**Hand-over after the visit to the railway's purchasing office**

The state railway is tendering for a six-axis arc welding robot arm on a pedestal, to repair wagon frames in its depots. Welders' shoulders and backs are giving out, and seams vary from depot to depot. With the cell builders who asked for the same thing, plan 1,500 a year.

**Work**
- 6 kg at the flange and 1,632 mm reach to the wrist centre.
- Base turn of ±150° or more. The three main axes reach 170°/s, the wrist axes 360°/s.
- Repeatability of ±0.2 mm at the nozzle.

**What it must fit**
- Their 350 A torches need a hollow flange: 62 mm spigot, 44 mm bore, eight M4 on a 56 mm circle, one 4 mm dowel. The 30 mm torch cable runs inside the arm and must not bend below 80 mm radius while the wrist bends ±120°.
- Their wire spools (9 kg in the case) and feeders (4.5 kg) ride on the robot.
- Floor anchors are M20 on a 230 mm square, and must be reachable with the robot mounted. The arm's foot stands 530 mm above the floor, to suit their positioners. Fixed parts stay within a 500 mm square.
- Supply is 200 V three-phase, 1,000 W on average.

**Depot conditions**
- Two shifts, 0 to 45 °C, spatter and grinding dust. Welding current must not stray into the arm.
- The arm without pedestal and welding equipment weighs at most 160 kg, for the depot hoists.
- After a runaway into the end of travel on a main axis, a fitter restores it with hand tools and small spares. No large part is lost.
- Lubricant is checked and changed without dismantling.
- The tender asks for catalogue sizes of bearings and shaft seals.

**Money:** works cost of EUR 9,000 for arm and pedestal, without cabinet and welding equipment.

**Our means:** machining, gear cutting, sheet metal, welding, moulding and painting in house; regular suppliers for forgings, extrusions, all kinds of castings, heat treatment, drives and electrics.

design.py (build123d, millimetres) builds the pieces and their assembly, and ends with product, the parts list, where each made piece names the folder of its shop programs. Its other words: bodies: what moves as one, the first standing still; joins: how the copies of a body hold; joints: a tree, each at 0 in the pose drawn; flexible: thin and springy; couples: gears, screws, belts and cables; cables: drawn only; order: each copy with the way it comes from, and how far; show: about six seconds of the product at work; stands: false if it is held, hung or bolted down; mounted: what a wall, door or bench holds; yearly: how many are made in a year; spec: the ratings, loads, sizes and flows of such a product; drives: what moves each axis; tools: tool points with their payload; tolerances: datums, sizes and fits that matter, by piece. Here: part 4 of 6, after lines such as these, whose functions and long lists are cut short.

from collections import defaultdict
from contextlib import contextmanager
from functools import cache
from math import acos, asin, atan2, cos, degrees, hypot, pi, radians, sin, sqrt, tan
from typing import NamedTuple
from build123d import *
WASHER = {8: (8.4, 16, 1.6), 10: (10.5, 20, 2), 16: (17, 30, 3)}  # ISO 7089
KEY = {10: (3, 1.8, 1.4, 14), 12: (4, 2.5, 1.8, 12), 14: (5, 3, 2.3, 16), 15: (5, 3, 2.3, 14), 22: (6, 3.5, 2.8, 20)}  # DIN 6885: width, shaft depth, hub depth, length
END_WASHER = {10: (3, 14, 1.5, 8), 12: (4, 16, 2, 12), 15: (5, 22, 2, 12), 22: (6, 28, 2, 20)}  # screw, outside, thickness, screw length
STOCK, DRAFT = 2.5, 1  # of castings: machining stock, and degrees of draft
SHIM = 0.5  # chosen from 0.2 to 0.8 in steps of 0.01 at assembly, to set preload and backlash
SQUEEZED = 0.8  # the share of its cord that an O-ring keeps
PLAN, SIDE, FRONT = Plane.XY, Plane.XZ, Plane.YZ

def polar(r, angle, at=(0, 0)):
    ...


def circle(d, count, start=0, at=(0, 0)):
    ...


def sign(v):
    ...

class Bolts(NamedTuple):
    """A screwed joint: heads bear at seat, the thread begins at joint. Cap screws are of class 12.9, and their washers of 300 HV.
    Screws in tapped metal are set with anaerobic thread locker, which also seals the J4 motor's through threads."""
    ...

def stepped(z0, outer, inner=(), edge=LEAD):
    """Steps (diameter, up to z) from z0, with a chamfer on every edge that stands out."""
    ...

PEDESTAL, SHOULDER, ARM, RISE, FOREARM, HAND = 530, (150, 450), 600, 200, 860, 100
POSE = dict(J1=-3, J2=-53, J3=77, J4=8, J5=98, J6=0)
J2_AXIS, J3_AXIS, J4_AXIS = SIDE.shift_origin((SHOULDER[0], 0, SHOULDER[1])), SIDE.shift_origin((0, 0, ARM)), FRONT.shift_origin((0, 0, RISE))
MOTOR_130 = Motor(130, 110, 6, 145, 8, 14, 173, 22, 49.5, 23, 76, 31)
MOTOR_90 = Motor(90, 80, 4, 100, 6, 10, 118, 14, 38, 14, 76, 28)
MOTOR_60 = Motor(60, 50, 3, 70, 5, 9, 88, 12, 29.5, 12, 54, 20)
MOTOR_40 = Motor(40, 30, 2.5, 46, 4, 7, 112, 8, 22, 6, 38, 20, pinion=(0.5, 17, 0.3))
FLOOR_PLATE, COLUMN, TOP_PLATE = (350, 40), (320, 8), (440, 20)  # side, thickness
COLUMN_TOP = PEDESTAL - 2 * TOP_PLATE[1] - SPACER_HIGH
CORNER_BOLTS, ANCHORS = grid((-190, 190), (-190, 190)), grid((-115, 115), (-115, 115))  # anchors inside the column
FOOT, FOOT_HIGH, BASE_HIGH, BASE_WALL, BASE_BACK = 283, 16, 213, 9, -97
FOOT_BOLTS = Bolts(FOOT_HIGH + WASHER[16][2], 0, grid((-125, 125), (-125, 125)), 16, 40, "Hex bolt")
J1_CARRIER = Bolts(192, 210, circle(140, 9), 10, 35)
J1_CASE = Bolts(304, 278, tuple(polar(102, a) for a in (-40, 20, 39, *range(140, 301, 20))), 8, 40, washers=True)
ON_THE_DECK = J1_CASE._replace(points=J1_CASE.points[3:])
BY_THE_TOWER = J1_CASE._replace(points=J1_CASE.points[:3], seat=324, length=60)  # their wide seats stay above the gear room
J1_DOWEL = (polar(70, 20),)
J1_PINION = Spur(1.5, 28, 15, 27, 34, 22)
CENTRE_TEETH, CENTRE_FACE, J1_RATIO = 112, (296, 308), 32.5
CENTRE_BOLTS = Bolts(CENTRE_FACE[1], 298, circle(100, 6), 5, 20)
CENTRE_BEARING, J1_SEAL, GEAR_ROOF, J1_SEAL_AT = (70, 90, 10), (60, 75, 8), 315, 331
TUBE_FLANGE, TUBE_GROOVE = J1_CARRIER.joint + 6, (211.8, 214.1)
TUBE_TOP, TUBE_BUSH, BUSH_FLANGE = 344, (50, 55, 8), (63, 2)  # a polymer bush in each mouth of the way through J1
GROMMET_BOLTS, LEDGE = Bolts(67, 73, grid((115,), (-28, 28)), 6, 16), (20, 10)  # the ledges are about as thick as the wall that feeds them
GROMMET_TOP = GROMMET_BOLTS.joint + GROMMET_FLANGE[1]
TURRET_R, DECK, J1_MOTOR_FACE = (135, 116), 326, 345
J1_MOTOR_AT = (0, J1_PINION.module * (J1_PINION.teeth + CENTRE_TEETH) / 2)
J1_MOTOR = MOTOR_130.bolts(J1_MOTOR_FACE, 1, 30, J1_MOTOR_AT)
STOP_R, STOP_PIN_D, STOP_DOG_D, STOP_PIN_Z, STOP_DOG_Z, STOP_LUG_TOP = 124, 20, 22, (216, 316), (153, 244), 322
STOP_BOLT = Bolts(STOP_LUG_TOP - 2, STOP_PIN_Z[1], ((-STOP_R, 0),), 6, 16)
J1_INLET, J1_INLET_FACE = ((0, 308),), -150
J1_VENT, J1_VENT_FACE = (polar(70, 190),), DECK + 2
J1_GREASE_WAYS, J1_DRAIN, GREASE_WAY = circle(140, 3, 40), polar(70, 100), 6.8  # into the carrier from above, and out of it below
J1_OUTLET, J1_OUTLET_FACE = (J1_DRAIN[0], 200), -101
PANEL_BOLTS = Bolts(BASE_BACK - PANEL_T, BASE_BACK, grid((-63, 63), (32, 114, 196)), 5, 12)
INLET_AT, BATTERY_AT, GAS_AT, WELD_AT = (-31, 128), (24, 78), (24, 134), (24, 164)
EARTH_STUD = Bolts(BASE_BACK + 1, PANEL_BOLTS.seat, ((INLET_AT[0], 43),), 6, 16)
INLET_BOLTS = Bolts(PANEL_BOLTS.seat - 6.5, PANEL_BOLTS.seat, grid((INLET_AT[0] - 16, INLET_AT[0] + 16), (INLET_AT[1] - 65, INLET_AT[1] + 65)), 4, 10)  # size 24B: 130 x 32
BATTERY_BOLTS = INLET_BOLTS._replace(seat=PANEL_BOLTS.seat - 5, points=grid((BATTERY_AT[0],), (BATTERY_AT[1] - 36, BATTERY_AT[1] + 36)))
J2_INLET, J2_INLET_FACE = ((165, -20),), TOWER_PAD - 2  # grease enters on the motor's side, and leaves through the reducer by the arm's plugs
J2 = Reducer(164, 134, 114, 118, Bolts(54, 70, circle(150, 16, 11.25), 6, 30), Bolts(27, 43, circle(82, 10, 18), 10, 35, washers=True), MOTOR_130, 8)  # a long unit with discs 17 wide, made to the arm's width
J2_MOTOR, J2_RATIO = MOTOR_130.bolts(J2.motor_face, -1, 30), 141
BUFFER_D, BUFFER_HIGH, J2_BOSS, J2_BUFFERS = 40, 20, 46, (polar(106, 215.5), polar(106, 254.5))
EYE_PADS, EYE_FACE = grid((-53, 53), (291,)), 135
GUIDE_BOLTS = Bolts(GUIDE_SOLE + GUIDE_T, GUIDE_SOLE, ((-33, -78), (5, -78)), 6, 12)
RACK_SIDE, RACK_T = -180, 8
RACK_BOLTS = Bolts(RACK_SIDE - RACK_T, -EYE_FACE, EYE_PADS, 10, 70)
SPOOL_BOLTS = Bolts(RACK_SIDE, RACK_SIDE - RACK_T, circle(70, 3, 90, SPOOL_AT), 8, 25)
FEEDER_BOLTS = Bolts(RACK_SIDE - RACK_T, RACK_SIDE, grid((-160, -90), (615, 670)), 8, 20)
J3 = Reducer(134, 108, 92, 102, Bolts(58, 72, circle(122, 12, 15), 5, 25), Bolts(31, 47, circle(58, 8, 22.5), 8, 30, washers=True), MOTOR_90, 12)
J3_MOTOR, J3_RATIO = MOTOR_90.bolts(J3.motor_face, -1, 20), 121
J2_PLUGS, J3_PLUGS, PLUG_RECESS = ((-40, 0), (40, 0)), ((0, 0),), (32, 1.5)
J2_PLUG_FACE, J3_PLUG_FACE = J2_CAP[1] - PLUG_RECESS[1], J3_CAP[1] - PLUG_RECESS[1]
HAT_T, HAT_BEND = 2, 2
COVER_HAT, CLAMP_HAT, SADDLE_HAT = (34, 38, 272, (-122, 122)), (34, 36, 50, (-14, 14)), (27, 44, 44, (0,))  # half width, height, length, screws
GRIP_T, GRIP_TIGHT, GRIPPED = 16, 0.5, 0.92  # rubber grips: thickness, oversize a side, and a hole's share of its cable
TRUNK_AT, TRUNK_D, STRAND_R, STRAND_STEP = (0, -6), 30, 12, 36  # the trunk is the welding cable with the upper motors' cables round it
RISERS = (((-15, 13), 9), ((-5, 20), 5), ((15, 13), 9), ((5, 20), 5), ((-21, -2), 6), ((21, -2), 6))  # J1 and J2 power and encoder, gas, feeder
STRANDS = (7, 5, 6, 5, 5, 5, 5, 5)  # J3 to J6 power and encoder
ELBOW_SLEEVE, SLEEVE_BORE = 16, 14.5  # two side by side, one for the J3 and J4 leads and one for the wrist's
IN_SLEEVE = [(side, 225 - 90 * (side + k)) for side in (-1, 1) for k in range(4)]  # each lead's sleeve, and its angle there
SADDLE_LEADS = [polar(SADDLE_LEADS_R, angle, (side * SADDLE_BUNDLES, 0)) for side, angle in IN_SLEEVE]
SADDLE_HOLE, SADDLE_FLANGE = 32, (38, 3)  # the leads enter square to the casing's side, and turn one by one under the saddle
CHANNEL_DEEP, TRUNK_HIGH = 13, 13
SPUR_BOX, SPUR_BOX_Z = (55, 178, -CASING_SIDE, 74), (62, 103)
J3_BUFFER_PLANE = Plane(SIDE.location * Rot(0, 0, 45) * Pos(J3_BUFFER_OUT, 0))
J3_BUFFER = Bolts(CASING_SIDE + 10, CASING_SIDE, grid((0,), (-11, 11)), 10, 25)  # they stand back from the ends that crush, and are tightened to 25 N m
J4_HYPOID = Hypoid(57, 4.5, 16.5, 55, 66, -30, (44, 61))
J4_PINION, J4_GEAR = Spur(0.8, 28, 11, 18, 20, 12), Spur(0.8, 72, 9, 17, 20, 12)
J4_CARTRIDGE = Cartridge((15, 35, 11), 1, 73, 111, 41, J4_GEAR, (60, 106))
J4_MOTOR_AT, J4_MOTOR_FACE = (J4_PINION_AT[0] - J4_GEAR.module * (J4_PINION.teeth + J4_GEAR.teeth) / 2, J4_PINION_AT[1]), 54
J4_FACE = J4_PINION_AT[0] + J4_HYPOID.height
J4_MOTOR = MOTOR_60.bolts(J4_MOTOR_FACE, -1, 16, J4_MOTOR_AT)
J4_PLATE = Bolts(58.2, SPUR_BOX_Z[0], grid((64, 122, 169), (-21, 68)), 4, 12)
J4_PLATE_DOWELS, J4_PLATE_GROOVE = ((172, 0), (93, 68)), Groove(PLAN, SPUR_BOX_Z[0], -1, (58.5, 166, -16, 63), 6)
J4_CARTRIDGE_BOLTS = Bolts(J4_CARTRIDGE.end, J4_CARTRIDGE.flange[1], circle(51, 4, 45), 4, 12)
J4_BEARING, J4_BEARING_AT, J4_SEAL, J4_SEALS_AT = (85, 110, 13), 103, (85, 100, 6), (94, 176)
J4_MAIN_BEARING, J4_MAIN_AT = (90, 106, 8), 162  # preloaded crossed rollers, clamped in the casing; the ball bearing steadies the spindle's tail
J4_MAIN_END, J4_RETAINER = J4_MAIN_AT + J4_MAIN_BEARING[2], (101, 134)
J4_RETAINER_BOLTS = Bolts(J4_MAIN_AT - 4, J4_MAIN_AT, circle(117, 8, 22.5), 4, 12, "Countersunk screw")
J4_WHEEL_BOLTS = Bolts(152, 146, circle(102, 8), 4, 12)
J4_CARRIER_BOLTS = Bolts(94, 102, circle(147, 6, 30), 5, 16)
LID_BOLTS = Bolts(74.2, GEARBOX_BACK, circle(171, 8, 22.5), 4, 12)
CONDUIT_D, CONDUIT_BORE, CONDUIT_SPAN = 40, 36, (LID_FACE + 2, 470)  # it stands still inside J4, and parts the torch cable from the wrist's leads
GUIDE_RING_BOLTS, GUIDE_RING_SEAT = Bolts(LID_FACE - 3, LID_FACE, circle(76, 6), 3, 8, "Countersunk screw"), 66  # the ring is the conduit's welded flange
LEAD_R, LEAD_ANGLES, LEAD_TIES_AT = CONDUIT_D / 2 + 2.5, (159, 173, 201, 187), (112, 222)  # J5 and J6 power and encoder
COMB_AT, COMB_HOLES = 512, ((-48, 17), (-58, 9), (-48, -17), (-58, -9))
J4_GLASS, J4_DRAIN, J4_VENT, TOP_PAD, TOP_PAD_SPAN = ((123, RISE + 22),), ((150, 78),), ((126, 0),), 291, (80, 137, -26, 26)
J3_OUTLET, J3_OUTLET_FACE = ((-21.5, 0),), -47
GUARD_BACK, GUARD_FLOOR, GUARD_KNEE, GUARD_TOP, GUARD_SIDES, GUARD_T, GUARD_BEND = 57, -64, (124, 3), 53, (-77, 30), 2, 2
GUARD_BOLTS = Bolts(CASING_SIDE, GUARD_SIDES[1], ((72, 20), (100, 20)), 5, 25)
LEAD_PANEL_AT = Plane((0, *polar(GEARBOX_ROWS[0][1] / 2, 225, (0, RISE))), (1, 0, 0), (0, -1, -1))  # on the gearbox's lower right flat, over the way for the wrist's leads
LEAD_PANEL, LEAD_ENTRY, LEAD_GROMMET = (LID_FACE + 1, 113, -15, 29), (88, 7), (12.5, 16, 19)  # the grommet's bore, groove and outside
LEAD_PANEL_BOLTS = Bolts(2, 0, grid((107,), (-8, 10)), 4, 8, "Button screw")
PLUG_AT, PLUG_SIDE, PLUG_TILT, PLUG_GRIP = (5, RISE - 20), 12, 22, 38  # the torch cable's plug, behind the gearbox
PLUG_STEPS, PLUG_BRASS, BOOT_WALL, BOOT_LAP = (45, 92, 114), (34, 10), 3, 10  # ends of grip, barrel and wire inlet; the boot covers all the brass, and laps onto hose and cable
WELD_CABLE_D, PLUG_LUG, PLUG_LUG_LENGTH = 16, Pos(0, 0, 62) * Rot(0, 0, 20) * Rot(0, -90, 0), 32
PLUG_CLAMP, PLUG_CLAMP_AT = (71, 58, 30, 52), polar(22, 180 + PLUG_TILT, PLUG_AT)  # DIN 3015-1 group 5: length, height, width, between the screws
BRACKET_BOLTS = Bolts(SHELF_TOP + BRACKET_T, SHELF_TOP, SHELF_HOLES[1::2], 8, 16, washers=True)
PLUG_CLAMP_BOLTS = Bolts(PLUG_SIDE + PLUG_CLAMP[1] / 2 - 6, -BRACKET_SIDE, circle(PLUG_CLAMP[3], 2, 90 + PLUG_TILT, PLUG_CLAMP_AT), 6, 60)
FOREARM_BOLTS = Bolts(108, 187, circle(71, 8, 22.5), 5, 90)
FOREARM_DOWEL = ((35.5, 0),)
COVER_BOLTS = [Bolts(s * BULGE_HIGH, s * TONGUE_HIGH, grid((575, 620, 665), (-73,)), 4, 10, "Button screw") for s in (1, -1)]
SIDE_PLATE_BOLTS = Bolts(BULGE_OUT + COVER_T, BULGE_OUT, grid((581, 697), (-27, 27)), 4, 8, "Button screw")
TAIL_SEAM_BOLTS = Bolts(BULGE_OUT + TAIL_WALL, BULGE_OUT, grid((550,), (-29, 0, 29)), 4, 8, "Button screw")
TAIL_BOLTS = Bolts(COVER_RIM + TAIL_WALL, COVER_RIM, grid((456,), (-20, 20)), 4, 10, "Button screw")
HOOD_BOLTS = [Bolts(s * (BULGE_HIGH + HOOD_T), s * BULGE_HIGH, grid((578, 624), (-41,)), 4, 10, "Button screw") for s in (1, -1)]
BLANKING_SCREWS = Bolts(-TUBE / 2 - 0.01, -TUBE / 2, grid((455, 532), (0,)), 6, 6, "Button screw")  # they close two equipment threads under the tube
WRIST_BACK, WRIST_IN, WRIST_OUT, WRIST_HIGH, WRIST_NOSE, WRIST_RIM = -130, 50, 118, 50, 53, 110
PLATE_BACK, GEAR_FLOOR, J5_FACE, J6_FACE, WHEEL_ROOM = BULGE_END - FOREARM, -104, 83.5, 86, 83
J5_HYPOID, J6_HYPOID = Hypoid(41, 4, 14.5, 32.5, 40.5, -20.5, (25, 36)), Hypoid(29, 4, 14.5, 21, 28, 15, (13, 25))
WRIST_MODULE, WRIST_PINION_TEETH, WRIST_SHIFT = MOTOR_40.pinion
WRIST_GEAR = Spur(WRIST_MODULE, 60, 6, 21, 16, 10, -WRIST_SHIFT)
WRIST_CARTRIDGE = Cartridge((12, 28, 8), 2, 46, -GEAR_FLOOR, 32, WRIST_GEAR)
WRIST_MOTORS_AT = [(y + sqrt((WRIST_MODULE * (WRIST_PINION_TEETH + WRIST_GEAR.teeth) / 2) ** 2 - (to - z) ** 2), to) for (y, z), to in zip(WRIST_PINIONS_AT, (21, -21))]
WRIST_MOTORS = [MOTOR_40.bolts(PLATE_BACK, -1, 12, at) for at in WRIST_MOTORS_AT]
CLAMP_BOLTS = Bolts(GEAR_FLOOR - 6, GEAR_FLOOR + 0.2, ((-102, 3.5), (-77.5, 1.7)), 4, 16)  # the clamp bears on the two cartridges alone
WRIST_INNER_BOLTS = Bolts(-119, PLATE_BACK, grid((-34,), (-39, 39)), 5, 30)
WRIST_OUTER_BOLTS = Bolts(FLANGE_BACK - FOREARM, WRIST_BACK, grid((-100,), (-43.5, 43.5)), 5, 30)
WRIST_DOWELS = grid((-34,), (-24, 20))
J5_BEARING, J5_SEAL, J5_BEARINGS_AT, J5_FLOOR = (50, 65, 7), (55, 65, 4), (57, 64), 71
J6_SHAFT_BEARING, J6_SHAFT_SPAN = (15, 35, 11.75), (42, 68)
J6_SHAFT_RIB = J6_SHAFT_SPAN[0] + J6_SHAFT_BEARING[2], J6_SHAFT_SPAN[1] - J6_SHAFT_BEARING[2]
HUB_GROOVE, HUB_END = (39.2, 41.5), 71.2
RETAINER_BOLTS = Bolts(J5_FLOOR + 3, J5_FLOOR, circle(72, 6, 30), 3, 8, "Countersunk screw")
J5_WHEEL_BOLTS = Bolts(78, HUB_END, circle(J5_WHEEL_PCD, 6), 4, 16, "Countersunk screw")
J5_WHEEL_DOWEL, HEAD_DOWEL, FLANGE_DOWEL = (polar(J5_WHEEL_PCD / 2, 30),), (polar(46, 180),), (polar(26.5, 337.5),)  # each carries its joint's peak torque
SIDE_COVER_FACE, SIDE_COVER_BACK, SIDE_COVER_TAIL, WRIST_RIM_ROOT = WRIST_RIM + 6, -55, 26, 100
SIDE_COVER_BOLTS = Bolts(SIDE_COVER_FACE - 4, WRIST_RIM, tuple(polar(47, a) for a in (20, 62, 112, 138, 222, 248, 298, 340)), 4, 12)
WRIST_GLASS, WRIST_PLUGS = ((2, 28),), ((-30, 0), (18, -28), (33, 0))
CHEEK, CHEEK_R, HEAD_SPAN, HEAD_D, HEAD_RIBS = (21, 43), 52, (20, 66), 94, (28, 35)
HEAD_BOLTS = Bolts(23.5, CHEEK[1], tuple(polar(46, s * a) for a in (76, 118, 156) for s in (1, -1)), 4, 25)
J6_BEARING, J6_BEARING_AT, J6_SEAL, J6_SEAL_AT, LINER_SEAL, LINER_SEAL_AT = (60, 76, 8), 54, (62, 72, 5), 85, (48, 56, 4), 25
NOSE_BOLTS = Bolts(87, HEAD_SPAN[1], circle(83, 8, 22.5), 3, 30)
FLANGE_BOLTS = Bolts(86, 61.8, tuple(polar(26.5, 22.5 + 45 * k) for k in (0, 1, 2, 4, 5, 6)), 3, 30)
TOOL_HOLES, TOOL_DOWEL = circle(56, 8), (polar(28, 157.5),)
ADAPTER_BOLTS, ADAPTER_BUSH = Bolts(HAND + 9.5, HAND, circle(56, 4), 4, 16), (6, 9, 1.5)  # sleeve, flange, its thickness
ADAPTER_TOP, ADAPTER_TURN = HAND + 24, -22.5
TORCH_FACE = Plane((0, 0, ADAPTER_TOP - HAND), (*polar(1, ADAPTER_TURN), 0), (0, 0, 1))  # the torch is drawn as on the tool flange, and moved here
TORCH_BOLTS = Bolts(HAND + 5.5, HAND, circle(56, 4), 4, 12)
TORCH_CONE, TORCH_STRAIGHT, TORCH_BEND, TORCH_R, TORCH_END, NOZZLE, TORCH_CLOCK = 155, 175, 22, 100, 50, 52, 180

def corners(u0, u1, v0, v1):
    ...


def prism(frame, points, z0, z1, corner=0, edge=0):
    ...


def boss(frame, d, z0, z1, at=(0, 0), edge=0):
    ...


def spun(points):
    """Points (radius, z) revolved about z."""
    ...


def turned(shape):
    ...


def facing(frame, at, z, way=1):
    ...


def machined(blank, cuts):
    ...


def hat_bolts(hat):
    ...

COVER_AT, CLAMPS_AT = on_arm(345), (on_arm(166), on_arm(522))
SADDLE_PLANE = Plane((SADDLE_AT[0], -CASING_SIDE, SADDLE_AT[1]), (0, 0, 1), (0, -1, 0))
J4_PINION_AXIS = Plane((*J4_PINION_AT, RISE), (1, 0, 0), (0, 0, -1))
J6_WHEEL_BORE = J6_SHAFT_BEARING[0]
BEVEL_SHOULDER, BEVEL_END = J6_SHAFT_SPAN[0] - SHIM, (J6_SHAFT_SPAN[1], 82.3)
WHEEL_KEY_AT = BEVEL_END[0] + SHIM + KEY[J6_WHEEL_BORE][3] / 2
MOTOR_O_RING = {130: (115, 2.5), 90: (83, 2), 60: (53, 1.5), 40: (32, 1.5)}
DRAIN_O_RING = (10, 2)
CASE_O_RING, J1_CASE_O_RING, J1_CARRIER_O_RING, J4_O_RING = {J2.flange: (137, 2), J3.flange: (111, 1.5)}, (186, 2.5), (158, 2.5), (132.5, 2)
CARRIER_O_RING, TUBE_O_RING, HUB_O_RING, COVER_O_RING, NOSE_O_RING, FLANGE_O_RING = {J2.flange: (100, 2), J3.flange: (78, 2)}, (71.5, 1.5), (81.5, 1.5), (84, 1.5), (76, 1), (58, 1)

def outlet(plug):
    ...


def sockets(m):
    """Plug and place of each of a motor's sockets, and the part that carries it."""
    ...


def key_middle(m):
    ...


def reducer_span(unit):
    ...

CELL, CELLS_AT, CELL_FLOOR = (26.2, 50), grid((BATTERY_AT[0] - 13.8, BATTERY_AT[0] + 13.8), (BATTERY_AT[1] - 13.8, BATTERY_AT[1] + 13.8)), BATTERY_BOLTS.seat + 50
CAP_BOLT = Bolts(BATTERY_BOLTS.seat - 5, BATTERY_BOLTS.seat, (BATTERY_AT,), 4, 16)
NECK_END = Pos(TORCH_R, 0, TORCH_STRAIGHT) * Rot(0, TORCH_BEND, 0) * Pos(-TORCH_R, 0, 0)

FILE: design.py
def plug_grip():
    return turned(stepped(0, [(PLUG_GRIP, PLUG_STEPS[0])], [(30, PLUG_STEPS[0])], 1))


def plug_tail(wall=0, lap=0):
    """What stands out behind the grip: barrel, wire inlet and the welding cable's lug."""
    (start, barrel, end), (d, inlet) = PLUG_STEPS, PLUG_BRASS
    return turned(stepped(start, [(d + 2 * wall, barrel + wall), (inlet + 2 * wall, end + lap)], edge=wall / 3)) + PLUG_LUG * boss(PLAN, WELD_CABLE_D + 2 * wall, 0, PLUG_LUG_LENGTH + lap)


def plug_body():
    return turned(stepped(0, [(30.05, PLUG_STEPS[0] + 2)], edge=1)) + plug_tail()


def plug_boot():
    return plug_tail(BOOT_WALL, BOOT_LAP) - plug_tail(0, BOOT_LAP)


def plug_clamp_half():
    """The halves stand 1 apart on the plug."""
    length, high, wide, pitch = PLUG_CLAMP
    with BuildPart() as half:
        add(prism(PLAN, corners(-wide / 2, wide / 2, -length / 2, length / 2), 0.5, high / 2, 4))
        add(boss(FRONT, PLUG_GRIP, -wide, wide), mode=Mode.SUBTRACT)
    return machined(half.part, {"holes": Bolts(PLUG_CLAMP_BOLTS.seat - PLUG_SIDE, 0, circle(pitch, 2, 90), 6, 0).clear(top=high / 2)})


def cable_tie():
    """Round the conduit and the four wrist leads."""
    def loop(more):
        r, q = CONDUIT_D / 2 + more, LEAD_R + 2.5 + more
        with BuildSketch() as sketch:
            with BuildLine():
                ThreePointArc(polar(r, -118), (r, 0), polar(r, 118))
                ThreePointArc(polar(q, -155), (-q, 0), polar(q, 155))
                for s in (1, -1):
                    Line(polar(r, s * 118), polar(q, s * 155))
            make_face()
        return sketch.sketch.face()
    with BuildPart() as tie:
        extrude(loop(1.1) - loop(0), 3.6, dir=(0, 0, 1))
        add(prism(PLAN, corners(CONDUIT_D / 2 + 0.5, CONDUIT_D / 2 + 4.5, -3, 3), -1, 4.6))
    return tie.part


def insulating_bush():
    """It keeps an adapter screw from bridging the insulator"""
    sleeve, flange, thick = ADAPTER_BUSH
    return turned(stepped(-5.3, [(sleeve, -thick), (flange, 0)], [(ADAPTER_BOLTS.m + 0.3, 0)], 0.2))


def torch_neck():
    with BuildPart() as neck:
        add(boss(PLAN, 16, TORCH_CONE, TORCH_STRAIGHT))
        revolve(neck.faces().sort_by(Axis.Z)[-1], Axis((TORCH_R, 0, TORCH_STRAIGHT), (0, 1, 0)), TORCH_BEND)
        add(NECK_END * boss(PLAN, 16, 0, TORCH_END))
    return neck.part


def torch_nozzle():
    return spun(((0, 0), (11, 0), (12, 2), (12, 14), (10.5, 16), (10.5, NOZZLE - 12), (9, NOZZLE), (7.5, NOZZLE), (7.5, 20), (3, 20), (3, NOZZLE), (0, NOZZLE)))


# ================================================================ places, bodies and order of assembly
BASE = Pos(0, 0, PEDESTAL)
TURRET = BASE * Rot(0, 0, POSE["J1"])
LOWER = TURRET * Pos(SHOULDER[0], 0, SHOULDER[1]) * Rot(0, POSE["J2"], 0)
ELBOW = LOWER * Pos(0, 0, ARM) * Rot(0, POSE["J3"], 0)
FORE = ELBOW * Pos(0, 0, RISE) * Rot(POSE["J4"], 0, 0)
WRIST = FORE * Pos(FOREARM, 0, 0)
TILT = WRIST * Rot(0, POSE["J5"], 0)
TOOL = TILT * FRONT.location * Rot(0, 0, POSE["J6"])
FLIP = Rot(180, 0, 0)

PLACES, BODIES, JOINS, ORDER, SCREWS, SHIMS = defaultdict(list), defaultdict(list), [], [[]], {}, {}


def up(z):
    return Pos(0, 0, z)


def spin(angle):
    return Rot(0, 0, angle)


def along(place, way=(0, 0, 1)):
    return (place * Pos(*way)).position - place.position


def copy(name, body, place):
    PLACES[name].append(place)
    BODIES[body].append(f"{name}-{len(PLACES[name])}")
    return BODIES[body][-1]


def step(names, place, way, travel, **more):
    """The copies come in along place's z, from the side that way gives."""
    ORDER[-1].append({"put": names, "from": along(place, way if isinstance(way, tuple) else (0, 0, way)), "travel": travel, **more})


def put(name, body, place, way=1, travel=120, pressed_in=None):
    names = [copy(name, body, p) for p in (place if isinstance(place, list) else [place])]
    step(names, PLACES[name][-1], way, travel)
    JOINS.extend([n, pressed_in, "press"] for n in names if pressed_in)
    return names[0]


@contextmanager
def group(name, place, way, travel, **more):
    ORDER.append([])
    yield
    steps = ORDER.pop()
    ORDER[0].append({"group": name, "steps": steps})
    step(["@" + name], place, way, travel, **more)


def fasten(bolts, body, frame, travel=None):
    name = f"{bolts.kind} M{bolts.m}x{bolts.length}"
    SCREWS[name] = (bolts.kind, bolts.m, bolts.length)
    if bolts.washers:
        put(f"Washer M{bolts.m}", body, [frame * facing(PLAN, at, bolts.seat, bolts.way) for at in bolts.points], travel=travel or 30)
    put(name, body, [frame * facing(PLAN, at, bolts.head, bolts.way) for at in bolts.points], travel=travel or bolts.length + 12)


def fit_bearing(name, housing, shaft, place, way, pressed_on=None):
    rings = [copy(name + " outer ring", housing, place), copy(name + " inner ring", shaft, place)]
    step(rings, place, way, 110)
    JOINS.extend([[rings[1], pressed_on, "press"]] if pressed_on else [])


def fit_o_ring(size, body, face, groove_side):
    put(f"O-ring {size[0]}x{size[1]}", body, face * up(groove_side * SQUEEZED * size[1] / 2), -groove_side, 70)


def fit_radial_o_ring(size, body, place, way=1):
    put(f"O-ring {size[0]}x{size[1]}", body, place, way, 20)


def fit_shim(bore, outside, body, place, way=1):
    name = f"Shim {bore}x{outside}"
    SHIMS[name] = (bore, outside)
    put(name, body, place, way, 110)


def fit_key(d, body, shaft, middle, name=None, way=(1, 0, 0)):
    put(name or f"Key {KEY[d][0]}", body, shaft * Pos(d / 2 - KEY[d][1], 0, middle), way, 16)


def fit_end_washer(d, body, face):
    m, _, thick, length = END_WASHER[d]
    put(f"End washer {m}", body, face, travel=30)
    fasten(Bolts(thick, 0, ((0, 0),), m, length), body, face)


def fit_gear(name, gear, body, place):
    fitted = put(name, body, place, travel=50)
    fit_end_washer(gear.bore, body, place * up(gear.length))
    return fitted


def fit_hat(name, hat, body, place, liner=None, seat=SIDE.location * up(-GRIP_T / 2), way=(0, -1, 0)):
    if liner:
        with group(f"{name} {len(PLACES[name]) + 1}", place, 1, 120):
            fitted = put(name, body, place)
            JOINS.append([put(liner, body, place * seat, way, 60), fitted, "glue"])
    else:
        put(name, body, place)
    fasten(hat_bolts(hat), body, place)


def meshing(pinion, teeth, wheel, wheel_teeth):
    """The pinion's place, turned until its teeth enter the wheel's gaps."""
    def bearing_of(other, frame):
        p = (frame.inverse() * other).position
        return degrees(atan2(p.Y, p.X))
    return pinion * spin(bearing_of(wheel, pinion) + (180 + sign(along(pinion).dot(along(wheel))) * bearing_of(pinion, wheel) * wheel_teeth) / teeth)


MOTORS, OUTLETS = {}, {}


def fit_motor(axis, m, body, place, shaft=None, pinion=None, elbow=0):
    """A motor with its key, pinion and plugs, built aside and put on its seat."""
    name, rotor, shaft = f"Motor {m.side} ", axis + " rotor", shaft or place
    with group(axis + " motor", place, -1, m.reach + 40):
        parts = [copy(name + part, body, place) for part in ("stator", "frame", "brake", "encoder", "encoder board")]
        parts += [copy(name + "shaft seal", body, place * up(m.pilot - m.seal[2]))]
        parts += [copy(name + "bearing", body, place * up(-z)) for z in (m.flange, m.length)] + [copy(name + "rotor", rotor, shaft)]
        step(parts, place, 1, 10)
        fit_o_ring(MOTOR_O_RING[m.side], body, place, -1)
        if not m.pinion:
            fit_key(m.shaft, rotor, shaft, key_middle(m))
        MOTORS[axis] = {"by": [parts[0], parts[-1]], "place": place, "pinion": fit_gear(*pinion, rotor, shaft * up(m.shoulder)) if pinion else parts[-1]}
        for lead, (plug, socket, _) in sockets(m).items():
            put(plug, body, place * socket * spin(-elbow if lead == "brake" else elbow), travel=20)
            OUTLETS[axis, lead] = (body, PLACES[plug][-1] * outlet(plug))


def reducer_copies(axis, case, case_place, carrier, carrier_place, rotor, rotor_place, span):
    name, (z0, z1) = axis + " reducer ", span
    return [copy(name + "case", case, case_place), copy(name + "carrier", carrier, carrier_place), copy(name + "input gear", rotor, rotor_place),
            *(copy(name + "main bearing", case, case_place * up(z)) for z in (z0, z1 - 9)),
            *(copy(name + "disc", carrier, carrier_place * turn) for turn in (up(0), up(z0 + z1) * Rot(0, 180, 0)))]


def fit_carrier_dowel(unit, body, place, casting):
    """It is pressed into the bare casting, on an anvil in the motor's seat, and slips into the reducer's carrier."""
    put("Dowel 6x16", body, place * Pos(*unit.dowel[0], unit.carrier_bolts.joint - 8), 1, 20, casting)


def fit_cartridge(axis, pair, c, sleeve, bearing, body, place, shaft):
    """The pinion screws itself into mesh as the cartridge goes in."""
    with group(axis + " cartridge", place, 1, c.end, lead=sign(pair.offset) * pair.lead, at=place.position):
        pinion = put(axis + " hypoid pinion", axis + " pinion", shaft)
        for row in range(c.rows):
            fit_bearing(bearing, body, axis + " pinion", place * up(c.start + row * c.bearing[2]), 1, pinion)
        put(sleeve, body, place)
        for row in range(c.rows, 0, -1):
            fit_bearing(bearing, body, axis + " pinion", place * up(c.end - SHIM - row * c.bearing[2]), 1, pinion)
        fit_shim(c.bearing[0], round(c.gear.hub), axis + " pinion", place * up(c.end - SHIM))
        fit_key(c.gear.bore, axis + " pinion", shaft, c.end + (c.gear.length - 0.5) / 2)


# pedestal: MAG fillet welds, and two seams up the column
put("Floor plate", "base", up(0))
put("Column half", "base", up(FLOOR_PLATE[1]), (1, 0, 0.2))
put("Column rear half", "base", up(FLOOR_PLATE[1]) * spin(180), (1, 0, 0.2))
put("Top plate", "base", up(COLUMN_TOP))
JOINS += [[half, other, "weld"] for half in ("Column half-1", "Column rear half-1") for other in ("Floor plate-1", "Top plate-1")] + [["Column half-1", "Column rear half-1", "weld"]]
put("Spacer", "base", [Pos(*at, COLUMN_TOP + TOP_PLATE[1]) for at in CORNER_BOLTS])
put("Levelling plate", "base", up(PEDESTAL - TOP_PLATE[1]))
put("Washer M16", "base", [Pos(*at, PEDESTAL) for at in CORNER_BOLTS])
fasten(Bolts(WASHER[16][2], 0, CORNER_BOLTS, 16, 140, "Hex bolt"), "base", BASE)
put("Nut M16", "base", [Pos(*at, COLUMN_TOP) * FLIP for at in CORNER_BOLTS], travel=80)

# base and J1
PANEL_PLACE = BASE * FRONT.location
with group("base", BASE, 1, 60):
    with group("J1 reducer", BASE, 1, 60):
        step(reducer_copies("J1", "turret", TURRET, "base", BASE, "centre gear", TURRET, (228, 274)), BASE, 1, 10)
        with group("cable tube", BASE, -1, 150):
            put("Cable tube", "base", BASE)
            fit_radial_o_ring(TUBE_O_RING, "base", BASE * up(sum(TUBE_GROOVE) / 2), -1)
        fit_o_ring(J1_CARRIER_O_RING, "base", BASE * up(J1_CARRIER.joint), 1)
        fit_o_ring(DRAIN_O_RING, "base", BASE * Pos(*J1_DRAIN, J1_CARRIER.joint), 1)
        put("Dowel 6x16", "base", BASE * Pos(*J1_DOWEL[0], J1_CARRIER.joint - 8), -1, 20, "J1 reducer carrier-1")
    put("Base", "base", BASE, -1)
    fasten(J1_CARRIER, "base", BASE)
    put("Tube bush", "base", BASE * up(J1_CARRIER.seat - STOCK), -1, 30, "Base-1")
    with group("grommet plate", BASE, -1, 100):
        put("Grommet plate", "base", BASE)
        JOINS.append([put("Base grommet", "base", BASE * up(GROMMET_TOP - GRIP_T), travel=30), "Grommet plate-1", "glue"])
    fasten(GROMMET_BOLTS, "base", BASE)
    put("Port plug", "base", BASE * facing(SIDE, J1_OUTLET, J1_OUTLET_FACE, -1), travel=30)
put("Washer M16", "base", [BASE * Pos(*at, FOOT_HIGH) for at in FOOT_BOLTS.points], travel=20)
fasten(FOOT_BOLTS, "base", BASE)
JOINS.append([put("Stop dog", "base", BASE * Pos(STOP_R, 0)), "Base-1", "glue"])  # retaining compound keeps it from rattling; the socket takes the load
with group("connector plate", PANEL_PLACE, -1, 60):
    put("Connector plate", "base", BASE)
    for fitting, its_nut, at in (("Gas union", "Thin nut M12", GAS_AT), ("Welding socket", "Panel nut M24", WELD_AT)):
        put(fitting, "base", PANEL_PLACE * Pos(*at, PANEL_BOLTS.seat) * FLIP)
        put(its_nut, "base", PANEL_PLACE * Pos(*at, BASE_BACK))
    put("Earth lug", "base", PANEL_PLACE * Pos(*EARTH_STUD.points[0], BASE_BACK))
    fasten(EARTH_STUD, "base", PANEL_PLACE)
    for z in (0, 5.2):  # the cabinet's earth lead goes between the nuts
        put("Nut M6", "base", PANEL_PLACE * Pos(*EARTH_STUD.points[0], PANEL_BOLTS.seat - z) * FLIP)
fasten(PANEL_BOLTS, "base", PANEL_PLACE)
put("Inlet connector", "base", BASE, (-1, 0, 0))
fasten(INLET_BOLTS, "base", PANEL_PLACE)
put("Battery case", "base", BASE, (-1, 0, 0))
fasten(BATTERY_BOLTS, "base", PANEL_PLACE)
put("Cell", "base", [PANEL_PLACE * Pos(*at, BATTERY_BOLTS.seat) for at in CELLS_AT], -1)
put("Battery cap", "base", BASE, (-1, 0, 0))
fasten(CAP_BOLT, "base", PANEL_PLACE)

# turret
put("Centre gear", "centre gear", TURRET)
fasten(CENTRE_BOLTS, "centre gear", TURRET)
fit_bearing("Centre bearing", "turret", "centre gear", TURRET * up(GEAR_ROOF), 1, "Centre gear-1")
fit_o_ring(J1_CASE_O_RING, "turret", TURRET * up(J1_CASE.joint), -1)
with group("turret", TURRET, 1, 120):
    put("Turret", "turret", TURRET)
    fit_carrier_dowel(J2, "turret", TURRET * J2_AXIS.location, "Turret-1")
    for port in (facing(SIDE, J1_INLET[0], J1_INLET_FACE, -1), facing(PLAN, J1_VENT[0], J1_VENT_FACE), facing(PLAN, J2_INLET[0], J2_INLET_FACE)):
        put("Port plug", "turret", TURRET * port, travel=30)
for bolts in (ON_THE_DECK, BY_THE_TOWER):
    fasten(bolts, "turret", TURRET, 290)
put("J1 lip seal", "turret", TURRET * up(J1_SEAL_AT + J1_SEAL[2]) * FLIP, -1, 30, "Turret-1")
put("Tube bush", "base", BASE * up(TUBE_TOP) * FLIP, -1, 30, "Cable tube-1")
put("Stop pin", "turret", TURRET * Pos(-STOP_R, 0), -1, STOP_PIN_Z[1] - J1_CASE.joint + 2)
fasten(STOP_BOLT, "turret", TURRET)
J1_MOTOR_PLACE = TURRET * Pos(*J1_MOTOR_AT, J1_MOTOR_FACE) * Rot(0, 180, 0)
fit_motor("J1", MOTOR_130, "turret", J1_MOTOR_PLACE, meshing(J1_MOTOR_PLACE, J1_PINION.teeth, TURRET, CENTRE_TEETH), ("J1 pinion", J1_PINION))
fasten(J1_MOTOR, "turret", TURRET)
put("Harness guide", "turret", TURRET)
fasten(GUIDE_BOLTS, "turret", TURRET)
SHOULDER_FIXED, SHOULDER_MOVED = TURRET * J2_AXIS.location, LOWER * SIDE.location
ELBOW_FIXED, ELBOW_MOVED = LOWER * J3_AXIS.location, ELBOW * SIDE.location
for at in J2_BUFFERS:
    post = put("Buffer post", "turret", SHOULDER_FIXED * Pos(*at))  # with thread locker
    put("Buffer", "turret", SHOULDER_FIXED * Pos(*at), pressed_in=post)

# lower arm, with both reducers
with group("lower arm", SHOULDER_FIXED, 1, 120):
    put("Lower arm", "lower arm", LOWER)
    for axis, unit, on_case, link, on_carrier in (("J2", J2, SHOULDER_MOVED, "turret", SHOULDER_FIXED), ("J3", J3, ELBOW_FIXED, "elbow", ELBOW_MOVED)):
        with group(axis + " reducer", on_case, -1, 80):
            step(reducer_copies(axis, "lower arm", on_case, link, on_carrier, axis + " rotor", on_carrier, reducer_span(unit)), on_case, 1, 10)
            fit_o_ring(CASE_O_RING[unit.flange], "lower arm", on_case * up(unit.case_bolts.joint), -1)
            fit_o_ring(CARRIER_O_RING[unit.flange], link, on_carrier * up(unit.carrier_bolts.joint), 1)
        fasten(unit.case_bolts, "lower arm", on_case)
    put("Port plug", "lower arm", [SHOULDER_MOVED * Pos(*at, J2_PLUG_FACE) for at in J2_PLUGS] + [ELBOW_FIXED * Pos(*at, J3_PLUG_FACE) for at in J3_PLUGS], travel=20)
fasten(J2.carrier_bolts, "turret", SHOULDER_FIXED)
fit_motor("J2", MOTOR_130, "turret", SHOULDER_FIXED * up(J2.motor_face) * spin(-90), SHOULDER_FIXED * up(J2.motor_face), elbow=90)
fasten(J2_MOTOR, "turret", SHOULDER_FIXED)

# elbow casing with the J4 gearbox
ROLL_FIXED, ROLL_MOVED = ELBOW * J4_AXIS.location, FORE * FRONT.location
J4_WHEEL_PLACE = FORE * Plane((J4_FACE, 0, 0), (0, 0, -1), (-1, 0, 0)).location
J4_SLEEVE, J4_MOTOR_PLACE = ELBOW * J4_PINION_AXIS.location, ELBOW * Pos(*J4_MOTOR_AT, J4_MOTOR_FACE) * spin(-90)
SADDLE_MOUTH = up(SADDLE_HAT[1] - HAT_T - SADDLE_FLANGE[1] + GRIP_T) * FLIP


def pinion_place(pair, wheel, turned_by):
    return wheel * spin(-turned_by) * Pos(0, pair.offset, pair.height) * Rot(0, 90, 0) * spin(180 / pair.starts + pair.ratio * turned_by)


SHAFTS = {"J4": pinion_place(J4_HYPOID, J4_WHEEL_PLACE, -POSE["J4"])}
LEAD_PANEL_PLACE = ELBOW * LEAD_PANEL_AT.location
with group("elbow", ELBOW_MOVED, -1, 60):
    put("Elbow casing", "elbow", ELBOW)
    fit_carrier_dowel(J3, "elbow", ELBOW_MOVED, "Elbow casing-1")
    fit_shim(J4_RETAINER[0], J4_MAIN_BEARING[1], "elbow", ROLL_FIXED * up(J4_MAIN_END), -1)
    fit_bearing("J4 main bearing", "elbow", "forearm", ROLL_FIXED * up(J4_MAIN_AT), -1, "J4 spindle-1")
    put("J4 retainer", "elbow", ROLL_FIXED, -1)
    fasten(J4_RETAINER_BOLTS, "elbow", ROLL_FIXED, 110)
    with group("J4 spindle", ROLL_FIXED, -1, 130):
        put("J4 spindle", "forearm", ROLL_MOVED)
        put("J4 wheel shim", "forearm", ROLL_MOVED, -1)
        put("J4 hypoid wheel", "forearm", J4_WHEEL_PLACE)
        fasten(J4_WHEEL_BOLTS, "forearm", ROLL_MOVED)
        fit_bearing("J4 bearing", "elbow", "forearm", ROLL_FIXED * up(J4_BEARING_AT), -1, "J4 spindle-1")
        put("Dowel 6x16", "forearm", ROLL_MOVED * Pos(*FOREARM_DOWEL[0], FOREARM_BOLTS.joint - 8), 1, 20, "J4 spindle-1")
    put("J4 ring nut", "forearm", ROLL_MOVED, travel=40)  # with thread locker
    with group("J4 carrier", ROLL_FIXED, -1, 60):
        put("J4 bearing carrier", "elbow", ROLL_FIXED)
        fit_radial_o_ring(J4_O_RING, "elbow", ROLL_FIXED * up(108.5))
        fit_shim(104, J4_BEARING[1], "elbow", ROLL_FIXED * up(J4_BEARING_AT - SHIM))
    fasten(J4_CARRIER_BOLTS, "elbow", ROLL_FIXED)
    put("J4 lip seal", "elbow", ROLL_FIXED * up(J4_SEALS_AT[0]), -1, 40, "J4 bearing carrier-1")
    put("J4 lip seal", "elbow", ROLL_FIXED * up(J4_SEALS_AT[1] + J4_SEAL[2]) * FLIP, -1, 40, "Elbow casing-1")
    fit_cartridge("J4", J4_HYPOID, J4_CARTRIDGE, "J4 cartridge", "J4 pinion bearing", "elbow", J4_SLEEVE, SHAFTS["J4"])
    fasten(J4_CARTRIDGE_BOLTS, "elbow", J4_SLEEVE)
    GEARS = {"J4": fit_gear("J4 gear", J4_GEAR, "J4 pinion", SHAFTS["J4"] * up(J4_CARTRIDGE.end))}
    put("Dowel 6x16", "elbow", [ELBOW * Pos(*at, SPUR_BOX_Z[0] - 4) for at in J4_PLATE_DOWELS], -1, 130, "Elbow casing-1")
    with group("J4 motor plate", ELBOW, -1, 120):
        put("J4 motor plate", "elbow", ELBOW)
        put("J4 plate O-ring", "elbow", ELBOW, travel=20)
    fasten(J4_PLATE, "elbow", ELBOW)
    fit_motor("J4", MOTOR_60, "elbow", J4_MOTOR_PLACE, meshing(J4_MOTOR_PLACE, J4_PINION.teeth, SHAFTS["J4"], J4_GEAR.teeth), ("J4 pinion", J4_PINION))
    fasten(J4_MOTOR, "elbow", ELBOW)
    with group("J4 motor guard", ELBOW, (1, 0, 0), 120):
        JOINS.append([put("J4 motor guard", "elbow", ELBOW), put("Guard cheek", "elbow", ELBOW, (0, 1, 0)), "weld"])
        for at in GUARD_BOLTS.points:
            JOINS.append([put("Weld nut M5", "elbow", ELBOW * facing(SIDE, at, GUARD_BOLTS.joint - GUARD_T, -1), travel=20), "J4 motor guard-1", "weld"])
    fasten(GUARD_BOLTS, "elbow", ELBOW_MOVED)
    put("Elbow buffer", "elbow", ELBOW * J3_BUFFER_PLANE.location)
    fasten(J3_BUFFER, "elbow", ELBOW * J3_BUFFER_PLANE.location)
    with group("lead panel", LEAD_PANEL_PLACE, 1, 12):
        put("Lead panel", "elbow", LEAD_PANEL_PLACE)
        put("Lead grommet", "elbow", LEAD_PANEL_PLACE * Pos(*LEAD_ENTRY), 1, 20, "Lead panel-1")
    fasten(LEAD_PANEL_BOLTS, "elbow", LEAD_PANEL_PLACE)
    fit_hat("Harness saddle", SADDLE_HAT, "elbow", ELBOW * SADDLE_PLANE.location, "Saddle liner", SADDLE_MOUTH, 1)
    put("Sight glass", "elbow", ELBOW_MOVED * Pos(*J4_GLASS[0], -88) * FLIP, travel=20)
    put("Port plug", "elbow", ELBOW_MOVED * Pos(*J4_DRAIN[0], -SPUR_BOX[3]) * FLIP, travel=20)
    for port in (facing(PLAN, J4_VENT[0], TOP_PAD), facing(FRONT, J3_OUTLET[0], J3_OUTLET_FACE, -1)):
        put("Port plug", "elbow", ELBOW * port, travel=20)
fasten(J3.carrier_bolts, "elbow", ELBOW_MOVED)
fit_motor("J3", MOTOR_90, "elbow", ELBOW_MOVED * up(J3.motor_face) * spin(180), ELBOW_MOVED * up(J3.motor_face))
fasten(J3_MOTOR, "elbow", ELBOW_MOVED)

# forearm
put("Forearm", "forearm", FORE, (1, 0, 0), 30)
fasten(FOREARM_BOLTS, "forearm", ROLL_MOVED)
with group("gearbox lid", ROLL_FIXED, -1, CONDUIT_SPAN[1]):
    put("Gearbox lid", "elbow", ROLL_FIXED)
    with group("conduit", ROLL_FIXED, -1, CONDUIT_SPAN[1]):
        JOINS.append([put("Guide ring", "elbow", ROLL_FIXED), put("Conduit", "elbow", ROLL_FIXED, 1, 30), "weld"])  # a TIG fillet of 3 all round: 8 MPa with 50 N on the tip
    fasten(GUIDE_RING_BOLTS, "elbow", ROLL_FIXED)
    put("Conduit bush", "elbow", ROLL_FIXED * up(CONDUIT_SPAN[1]) * FLIP, -1, 30, "Conduit-1")
    for x in LEAD_TIES_AT:
        step([copy("Cable tie", "elbow", ROLL_FIXED * up(x))], ROLL_FIXED, 1, 10, in_place="tied")
        JOINS.append([BODIES["elbow"][-1], "Conduit-1", "tie"])
fasten(LID_BOLTS, "elbow", ROLL_FIXED)

# wrist, built on the bench
BEND_FIXED, BEND_MOVED, WRIST_END, HEAD_AXIS = WRIST * SIDE.location, TILT * SIDE.location, WRIST * FRONT.location, TILT * FRONT.location
WHEELS = {"J5": BEND_MOVED * up(J5_FACE), "J6": BEND_MOVED * up(J6_FACE)}

with group("wrist", WRIST_END, 1, 200):
    put("Wrist housing", "forearm", WRIST)
    fit_shim(61, J5_BEARING[1], "forearm", BEND_FIXED * up(J5_BEARINGS_AT[0] - SHIM))
    for z in J5_BEARINGS_AT:
        fit_bearing("J5 bearing", "forearm", "head", BEND_FIXED * up(z), 1, "J5 hub-1")
    put("J5 retainer", "forearm", BEND_FIXED)
    fasten(RETAINER_BOLTS, "forearm", BEND_FIXED)
    put("J5 lip seal", "forearm", BEND_FIXED * up(WRIST_IN), -1, 30, "Wrist housing-1")
    with group("J5 hub", BEND_FIXED, -1, 60):
        put("J5 hub", "head", BEND_MOVED)
        put("Dowel 4x12", "head", BEND_MOVED * Pos(*J5_WHEEL_DOWEL[0], HUB_END - 6), 1, 20, "J5 hub-1")
        put("Dowel 4x12", "head", BEND_MOVED * Pos(*HEAD_DOWEL[0], CHEEK[1] - 6.5), -1, 20, "J5 hub-1")
        fit_bearing("Bevel shaft bearing", "head", "bevel shaft", BEND_MOVED * up(J6_SHAFT_SPAN[0]), -1, "Bevel gear shaft-1")
        fit_shim(J6_WHEEL_BORE, 21, "bevel shaft", BEND_MOVED * up(BEVEL_SHOULDER), -1)
        put("Bevel gear shaft", "bevel shaft", BEND_MOVED, -1)
        put("Bearing spacer", "bevel shaft", BEND_MOVED)
        fit_bearing("Bevel shaft bearing", "head", "bevel shaft", BEND_MOVED * up(J6_SHAFT_RIB[1]), 1, "Bevel gear shaft-1")
        fit_shim(J6_WHEEL_BORE, 21, "bevel shaft", BEND_MOVED * up(BEVEL_END[0]))
        fit_key(J6_WHEEL_BORE, "bevel shaft", BEND_MOVED, WHEEL_KEY_AT, "Wheel key", way=1)
    fit_shim(J5_BEARING[0], 55, "head", BEND_MOVED * up(J5_FLOOR))
    put("J5 hypoid wheel", "head", WHEELS["J5"])
    fasten(J5_WHEEL_BOLTS, "head", BEND_MOVED)
    put("J6 hypoid wheel", "bevel shaft", WHEELS["J6"], pressed_in="Bevel gear shaft-1")
    fit_end_washer(J6_WHEEL_BORE, "bevel shaft", BEND_MOVED * up(BEVEL_END[1] + 0.5))
    for axis, pair in (("J5", J5_HYPOID), ("J6", J6_HYPOID)):
        SHAFTS[axis] = pinion_place(pair, WHEELS[axis], -180 - POSE["J5"])
        fit_cartridge(axis, pair, WRIST_CARTRIDGE, "Wrist cartridge", "Wrist pinion bearing", "forearm", SHAFTS[axis], SHAFTS[axis])
    put("Cartridge clamp", "forearm", WRIST_END * up(CLAMP_BOLTS.seat), -1)
    fasten(CLAMP_BOLTS, "forearm", WRIST_END)
    for axis in ("J5", "J6"):
        GEARS[axis] = fit_gear("Wrist gear", WRIST_GEAR, axis + " pinion", SHAFTS[axis] * up(WRIST_CARTRIDGE.end))
    put("Dowel 5x24", "forearm", [WRIST_END * Pos(*at, PLATE_BACK - 7) for at in WRIST_DOWELS], -1, 20, "Wrist housing-1")
    put("Wrist O-ring", "forearm", WRIST, (-1, 0, 0), 30)
    put("Wrist motor plate", "forearm", WRIST, (-1, 0, 0))
    for axis, at, bolts in zip(("J5", "J6"), WRIST_MOTORS_AT, WRIST_MOTORS):
        seat = WRIST_END * Pos(*at, PLATE_BACK)
        fit_motor(axis, MOTOR_40, "forearm", seat, meshing(seat, WRIST_PINION_TEETH, SHAFTS[axis], WRIST_GEAR.teeth))
        fasten(bolts, "forearm", WRIST_END, 180)
    fit_o_ring(COVER_O_RING, "forearm", BEND_FIXED * up(WRIST_RIM), -1)
    put("Wrist cover", "forearm", WRIST, (0, -1, 0))
    fasten(SIDE_COVER_BOLTS, "forearm", BEND_FIXED)
    put("Sight glass", "forearm", BEND_FIXED * Pos(*WRIST_GLASS[0], SIDE_COVER_FACE), travel=20)
    put("Port plug", "forearm", [BEND_FIXED * Pos(*at, SIDE_COVER_FACE) for at in WRIST_PLUGS], travel=20)
fasten(WRIST_INNER_BOLTS, "forearm", WRIST_END)
fasten(WRIST_OUTER_BOLTS, "forearm", WRIST_END)

# head and J6
fit_radial_o_ring(HUB_O_RING, "head", BEND_MOVED * up(sum(HUB_GROOVE) / 2), -1)
with group("head", BEND_FIXED, -1, 60):
    put("Wrist head", "head", TILT)
    put("Liner lip seal", "head", HEAD_AXIS * up(LINER_SEAL_AT), 1, 50, "Wrist head-1")
    fit_shim(72, J6_BEARING[1], "head", HEAD_AXIS * up(J6_BEARING_AT - SHIM))
    with group("J6 gear", TOOL, 1, 70):
        put("Bevel ring gear", "flange", TOOL)
        put("Wrist liner", "flange", TOOL, -1, 30, "Bevel ring gear-1")
        put("Dowel 3x10", "flange", TOOL * Pos(*FLANGE_DOWEL[0], 57), 1, 20, "Bevel ring gear-1")
        fit_bearing("J6 bearing", "head", "flange", TOOL * up(J6_BEARING_AT), 1, "Bevel ring gear-1")
    fit_o_ring(NOSE_O_RING, "head", HEAD_AXIS * up(HEAD_SPAN[1]), -1)
    fit_o_ring(FLANGE_O_RING, "flange", TOOL * up(J6_BEARING_AT + J6_BEARING[2]), -1)
    put("J6 nose", "head", HEAD_AXIS)
    fasten(NOSE_BOLTS, "head", HEAD_AXIS)
    put("Tool flange", "flange", TOOL)
    fasten(FLANGE_BOLTS, "flange", TOOL)
    put("J6 lip seal", "head", HEAD_AXIS * up(J6_SEAL_AT + J6_SEAL[2]) * FLIP, -1, 30, "J6 nose-1")
fasten(HEAD_BOLTS, "head", BEND_MOVED)

# covers and clamps, once the harness is laid
JOINS.append([put("Lead comb", "forearm", ROLL_MOVED * up(COMB_AT), (-1, 0, 0)), "Forearm-1", "glue"])
put("Motor cover", "forearm", FORE, (0, -1, 0))
for name, screws in (("Side plate", [SIDE_PLATE_BOLTS]), ("Tail cover", [TAIL_BOLTS, TAIL_SEAM_BOLTS])):
    put(name, "forearm", FORE, (0, -1, 0))
    for bolts in screws:
        fasten(bolts, "forearm", FORE * SIDE.location)
put("Cable hood", "forearm", FORE, (0, 1, 0))
for bolts in (*COVER_BOLTS, *HOOD_BOLTS, BLANKING_SCREWS):
    fasten(bolts, "forearm", FORE)
fit_hat("Harness cover", COVER_HAT, "lower arm", LOWER * COVER_AT.location)
for at in CLAMPS_AT:
    fit_hat("Harness clamp", CLAMP_HAT, "lower arm", LOWER * at.location, "Clamp liner")

# welding equipment
RACK_PLACE, TORCH_PLACE = TURRET * SIDE.location, TOOL * TORCH_FACE.location
TORCH = TORCH_PLACE * spin(TORCH_CLOCK)
put("Standoff", "turret", [RACK_PLACE * Pos(*at, RACK_SIDE) for at in EYE_PADS], -1)
with group("wire supply", RACK_PLACE, -1, 150):
    put("Spool rack", "turret", RACK_PLACE * up(RACK_BOLTS.seat))
    put("Wire feeder", "turret", RACK_PLACE)
    fasten(FEEDER_BOLTS, "turret", RACK_PLACE)
fasten(RACK_BOLTS, "turret", RACK_PLACE)
put("Spool case", "turret", RACK_PLACE, -1)
fasten(SPOOL_BOLTS, "turret", RACK_PLACE)
put("Ceramic dowel", "flange", TOOL * Pos(*TOOL_DOWEL[0], HAND - 5.5), 1, 20, "Tool flange-1")
put("Insulator", "flange", TOOL, travel=20)
put("Torch adapter", "flange", TOOL, travel=30)
put("Insulating bush", "flange", [TOOL * Pos(*at, ADAPTER_BOLTS.seat) for at in ADAPTER_BOLTS.points], travel=40)
fasten(ADAPTER_BOLTS, "flange", TOOL, 40)
put("Dowel 4x12", "flange", TORCH_PLACE * Pos(*TOOL_DOWEL[0], HAND - 5.5), 1, 20, "Torch adapter-1")
step([copy("Torch body", "flange", TORCH_PLACE), copy("Torch neck", "flange", TORCH), copy("Torch nozzle", "flange", TORCH * NECK_END * up(TORCH_END))], TOOL, 1, 20)
fasten(TORCH_BOLTS, "flange", TORCH_PLACE)
ORDER[0][-1] = {"put": ORDER[0][-1]["put"], "path": [along(TORCH_PLACE, (0, 0, 70)), along(TORCH_PLACE, (170, 170, 0))]}  # past the neck
TORCH_PLUG = ELBOW * Pos(PLUG_AT[0], -PLUG_SIDE, PLUG_AT[1]) * Rot(0, -90 - PLUG_TILT, 0)
PLUG_CLAMP_PLACE = ELBOW_MOVED * Pos(*PLUG_CLAMP_AT, PLUG_SIDE) * spin(PLUG_TILT)
put("Plug bracket", "elbow", ELBOW, travel=30)
fasten(BRACKET_BOLTS, "elbow", ELBOW)
put("Plug clamp half", "elbow", PLUG_CLAMP_PLACE * FLIP, -1, 60)
step([copy(name, "elbow", TORCH_PLUG) for name in ("Torch plug grip", "Torch plug body", "Torch plug boot")], PLUG_CLAMP_PLACE, 1, 60)
put("Plug clamp half", "elbow", PLUG_CLAMP_PLACE, 1, 60)
fasten(PLUG_CLAMP_BOLTS, "elbow", ELBOW_MOVED)
JOINS += [["Plug clamp half-2", "Torch plug grip-1", "clamp"], ["Torch plug body-1", "Torch plug grip-1", "press"]]


# ================================================================ harness
def on(body, frame, *points):
    return [(body, (frame * Pos(*p)).position) for p in points]


def headings(way):
    points = [point for _, point in way]
    return [(after - before).normalized() for before, after in zip(points[:1] + points, points[1:] + points[-1:])]


def cable(d, finish, way):
    return {"d": d, "finish": finish, "through": [[body, point, heading] for (body, point), heading in zip(way, headings(way))]}


def bend(start, heading, end, legs):
    arc = Edge.make_tangent_arc(start, heading, end)
    return [arc @ (k / legs) for k in range(legs + 1)]


def into(axis, lead):
    body, place = OUTLETS[axis, lead]
    return on(body, place, (0, 0, 10), (0, 0, 0))


def through_hat(at, length):
    return on("lower arm", LOWER * at.location, (0, -length / 2, TRUNK_HIGH), (0, length / 2, TRUNK_HIGH))


# The cables are rated for torsion. From the grommet they lie loose in the bushed tube and in the shoulder's sleeve, which alone is tied to the guide:
# the trunk spreads J1's 170 degrees over the 1.3 m to the arm's clamp, and each riser over the 0.5 m to its plug, with slack in its bow.
# The shoulder's sleeve keeps a radius of three diameters through the whole of J2, and the elbow's two of three and a half through J3.
U_TURN, TUBE_MOUTH = GROMMET_TOP - GRIP_T, TUBE_TOP + BUSH_FLANGE[1]
INLET_BEND_AT = (PANEL_BOLTS.seat + 14, 115)  # x, z
INLET_PINS = ((-43, 43), (-18, 32), (-43, 60), (-21, 16), (-45, 19),  # y and bend radius of the J1, J2 and feeder cables
              (-33, 54), (-35, 62), (-23, 37), (-29, 49), (-24, 49), (-17, 49), (-20, 45), (-17, 21))  # and of the strands
SHOULDER_LOOP = (on("turret", TURRET, (*TRUNK_AT, TUBE_MOUTH), (-13, -15, 407), (-57, -30, 450), (-119, -34, 463), (-177, -21, 444), (-218, -18, 396), (-228, -30, 335), (-206, -56, 282),
                    (-160, -89, 255), (-109, -125, 260), (-60, -163, 270), (-8, -191, 291), (40, -206, 330), (74, -205, 382))
                 + on("lower arm", LOWER, (-45, -187, 44), (-9, -170, 93)) + through_hat(CLAMPS_AT[0], GRIP_T))
UP_THE_ARM = through_hat(COVER_AT, COVER_HAT[2] - 30) + through_hat(CLAMPS_AT[1], GRIP_T)
SADDLE_GRIP = ELBOW * SADDLE_PLANE.location * SADDLE_MOUTH
ELBOW_LOOP = (on("lower arm", LOWER, (-6, -168, 586), (-8, -200, 627), (1, -250, 638))
              + on("elbow", ELBOW, (-11, -294, 20), (38, -311, 27), (82, -295, 49), (104, -255, 73), (116, -205, 81), (121, -153, 81)))
IN_THE_SADDLE = on("elbow", SADDLE_GRIP, (0, 0, 0), (0, 0, GRIP_T))
TRUNK = SHOULDER_LOOP + UP_THE_ARM


def beside_harness(in_trunk, in_loop, in_saddle):
    """A way from the tube's mouth to the saddle, so far off the harness's middle."""
    way, aside, points = TRUNK + ELBOW_LOOP + IN_THE_SADDLE, along(SADDLE_GRIP, (1, 0, 0)), []
    offsets = [in_trunk] * len(TRUNK) + [in_loop] * len(ELBOW_LOOP) + [in_saddle] * len(IN_THE_SADDLE)
    for (body, point), heading, (u, v) in reversed(list(zip(way, headings(way), offsets))):
        aside = (aside - heading * aside.dot(heading)).normalized()
        points.insert(0, (body, point + aside * u + heading.cross(aside) * v))
    return points


def strand(k):
    """One lead. Those round the welding cable leave a gap, through which it comes out at the elbow."""
    side, angle = IN_SLEEVE[k]
    return beside_harness(polar(STRAND_R, 216 - STRAND_STEP * k), polar((SLEEVE_BORE - STRANDS[k]) / 2, angle, (side * ELBOW_SLEEVE / 2, 0)), SADDLE_LEADS[k])


def elbow_sleeve(side):
    """From the arm's upper clamp to the saddle's liner."""
    middle = (side * ELBOW_SLEEVE / 2, 0)
    return beside_harness(middle, middle, middle)[len(TRUNK) - 1:-1]


def up_the_base(leg, at):
    """Under the grommet from a leg that comes down beside it, and up to the tube."""
    return on("base", BASE, *bend((*leg, U_TURN), (0, 0, -1), (*at, U_TURN), 6), (*at, GROMMET_TOP))


def from_inlet(pin, at):
    (x, z), (y, r) = INLET_BEND_AT, INLET_PINS[pin]
    return on("base", BASE, *bend((x, y, z + r), (1, 0, 0), (x + r, y, z), 3)) + up_the_base((x + r, y), at)


def trunk(k):
    lead = strand(k)
    return from_inlet(k - len(STRANDS), (lead[0][1].X, lead[0][1].Y)) + lead


def own_riser(pin, k, *points):
    return from_inlet(pin, RISERS[k][0]) + on("turret", TURRET, (*RISERS[k][0], TUBE_MOUTH), *points)


OVER_THE_SADDLE = (((139, -68, 88), (150, -68, 105), (144, -83, 117), (128, -95, 116), (108, -95, 117), (102, -79, 128)),
                   ((132, -68, 89), (144, -60, 100), (149, -66, 117), (137, -78, 125), (119, -83, 126), (101, -83, 133)),
                   ((126, -65, 91), (143, -54, 100), (147, -61, 120), (134, -76, 130), (116, -88, 132), (94, -87, 133)),
                   ((123, -67, 82), (143, -65, 85), (149, -73, 103), (134, -79, 115), (114, -80, 118), (95, -78, 125)))


def to_wrist(k, axis, lead):
    """Round the gearbox's rear chamber, and through the spindle, tied to the still conduit. From the last tie to the comb the lead lies in a slack wave:
    J4's 190 degrees each way ask for 10 of its 30 mm to spare."""
    angle, entry = LEAD_ANGLES[k], circle(7, 4, -45, LEAD_ENTRY)[k]
    r = 59 - entry[1]
    outside = on("elbow", ELBOW, *OVER_THE_SADDLE[k]) + on("elbow", LEAD_PANEL_PLACE, (*entry, 4), (*entry, -6))
    chamber = on("elbow", ROLL_FIXED, *((*polar(r + more, a), entry[0]) for more, a in ((9, 229), (1, 254), (0, 285), (0, 325), (0, 5), (0, 50))),
                 (*polar(42, angle - 62), 84), (*polar(29, angle - 34), 85))
    tied = on("elbow", ROLL_FIXED, (*polar(24, angle - 12), 93), *((*polar(LEAD_R, angle), x) for x in (LEAD_TIES_AT[0] - 4, LEAD_TIES_AT[0] + 20, LEAD_TIES_AT[1] - 10, LEAD_TIES_AT[1] + 10)))
    wave = on("elbow", ROLL_FIXED, (*polar(32, angle + 55), 295)) + on("forearm", ROLL_MOVED, (*polar(34, angle), 350), (*polar(32, angle - 55), 405), (*polar(31, angle), 464))
    return trunk(k + 4) + outside + chamber + tied + wave + on("forearm", ROLL_MOVED, *((*COMB_HOLES[k], x) for x in (COMB_AT, COMB_AT + GRIP_T))) + into(axis, lead)


# The torch cable slides in conduit and wrist. Its bow holds the length for a radius of 90 up to 120 degrees of J5, and of 78 at 140.
TORCH_CABLE = (on("elbow", TORCH_PLUG, (0, 0, 0), (0, 0, -12)) + on("elbow", ROLL_FIXED, (-6, -6, 42), (-1.5, -1.5, 70))
               + on("forearm", FORE, (120, 0, 0), (440, 0, 0), (517, 1, 1), (555, 2, 6), (593, 2, 17), (630, 0, 31), (665, -3, 52), (701, -6, 73), (741, -9, 87), (785, -9, 88), (825, -5, 69), (853, -1, 33))
               + on("head", TILT, (11, 0, 3), (58, 0, 3)) + on("flange", TOOL, (0, 0, ADAPTER_TOP)))
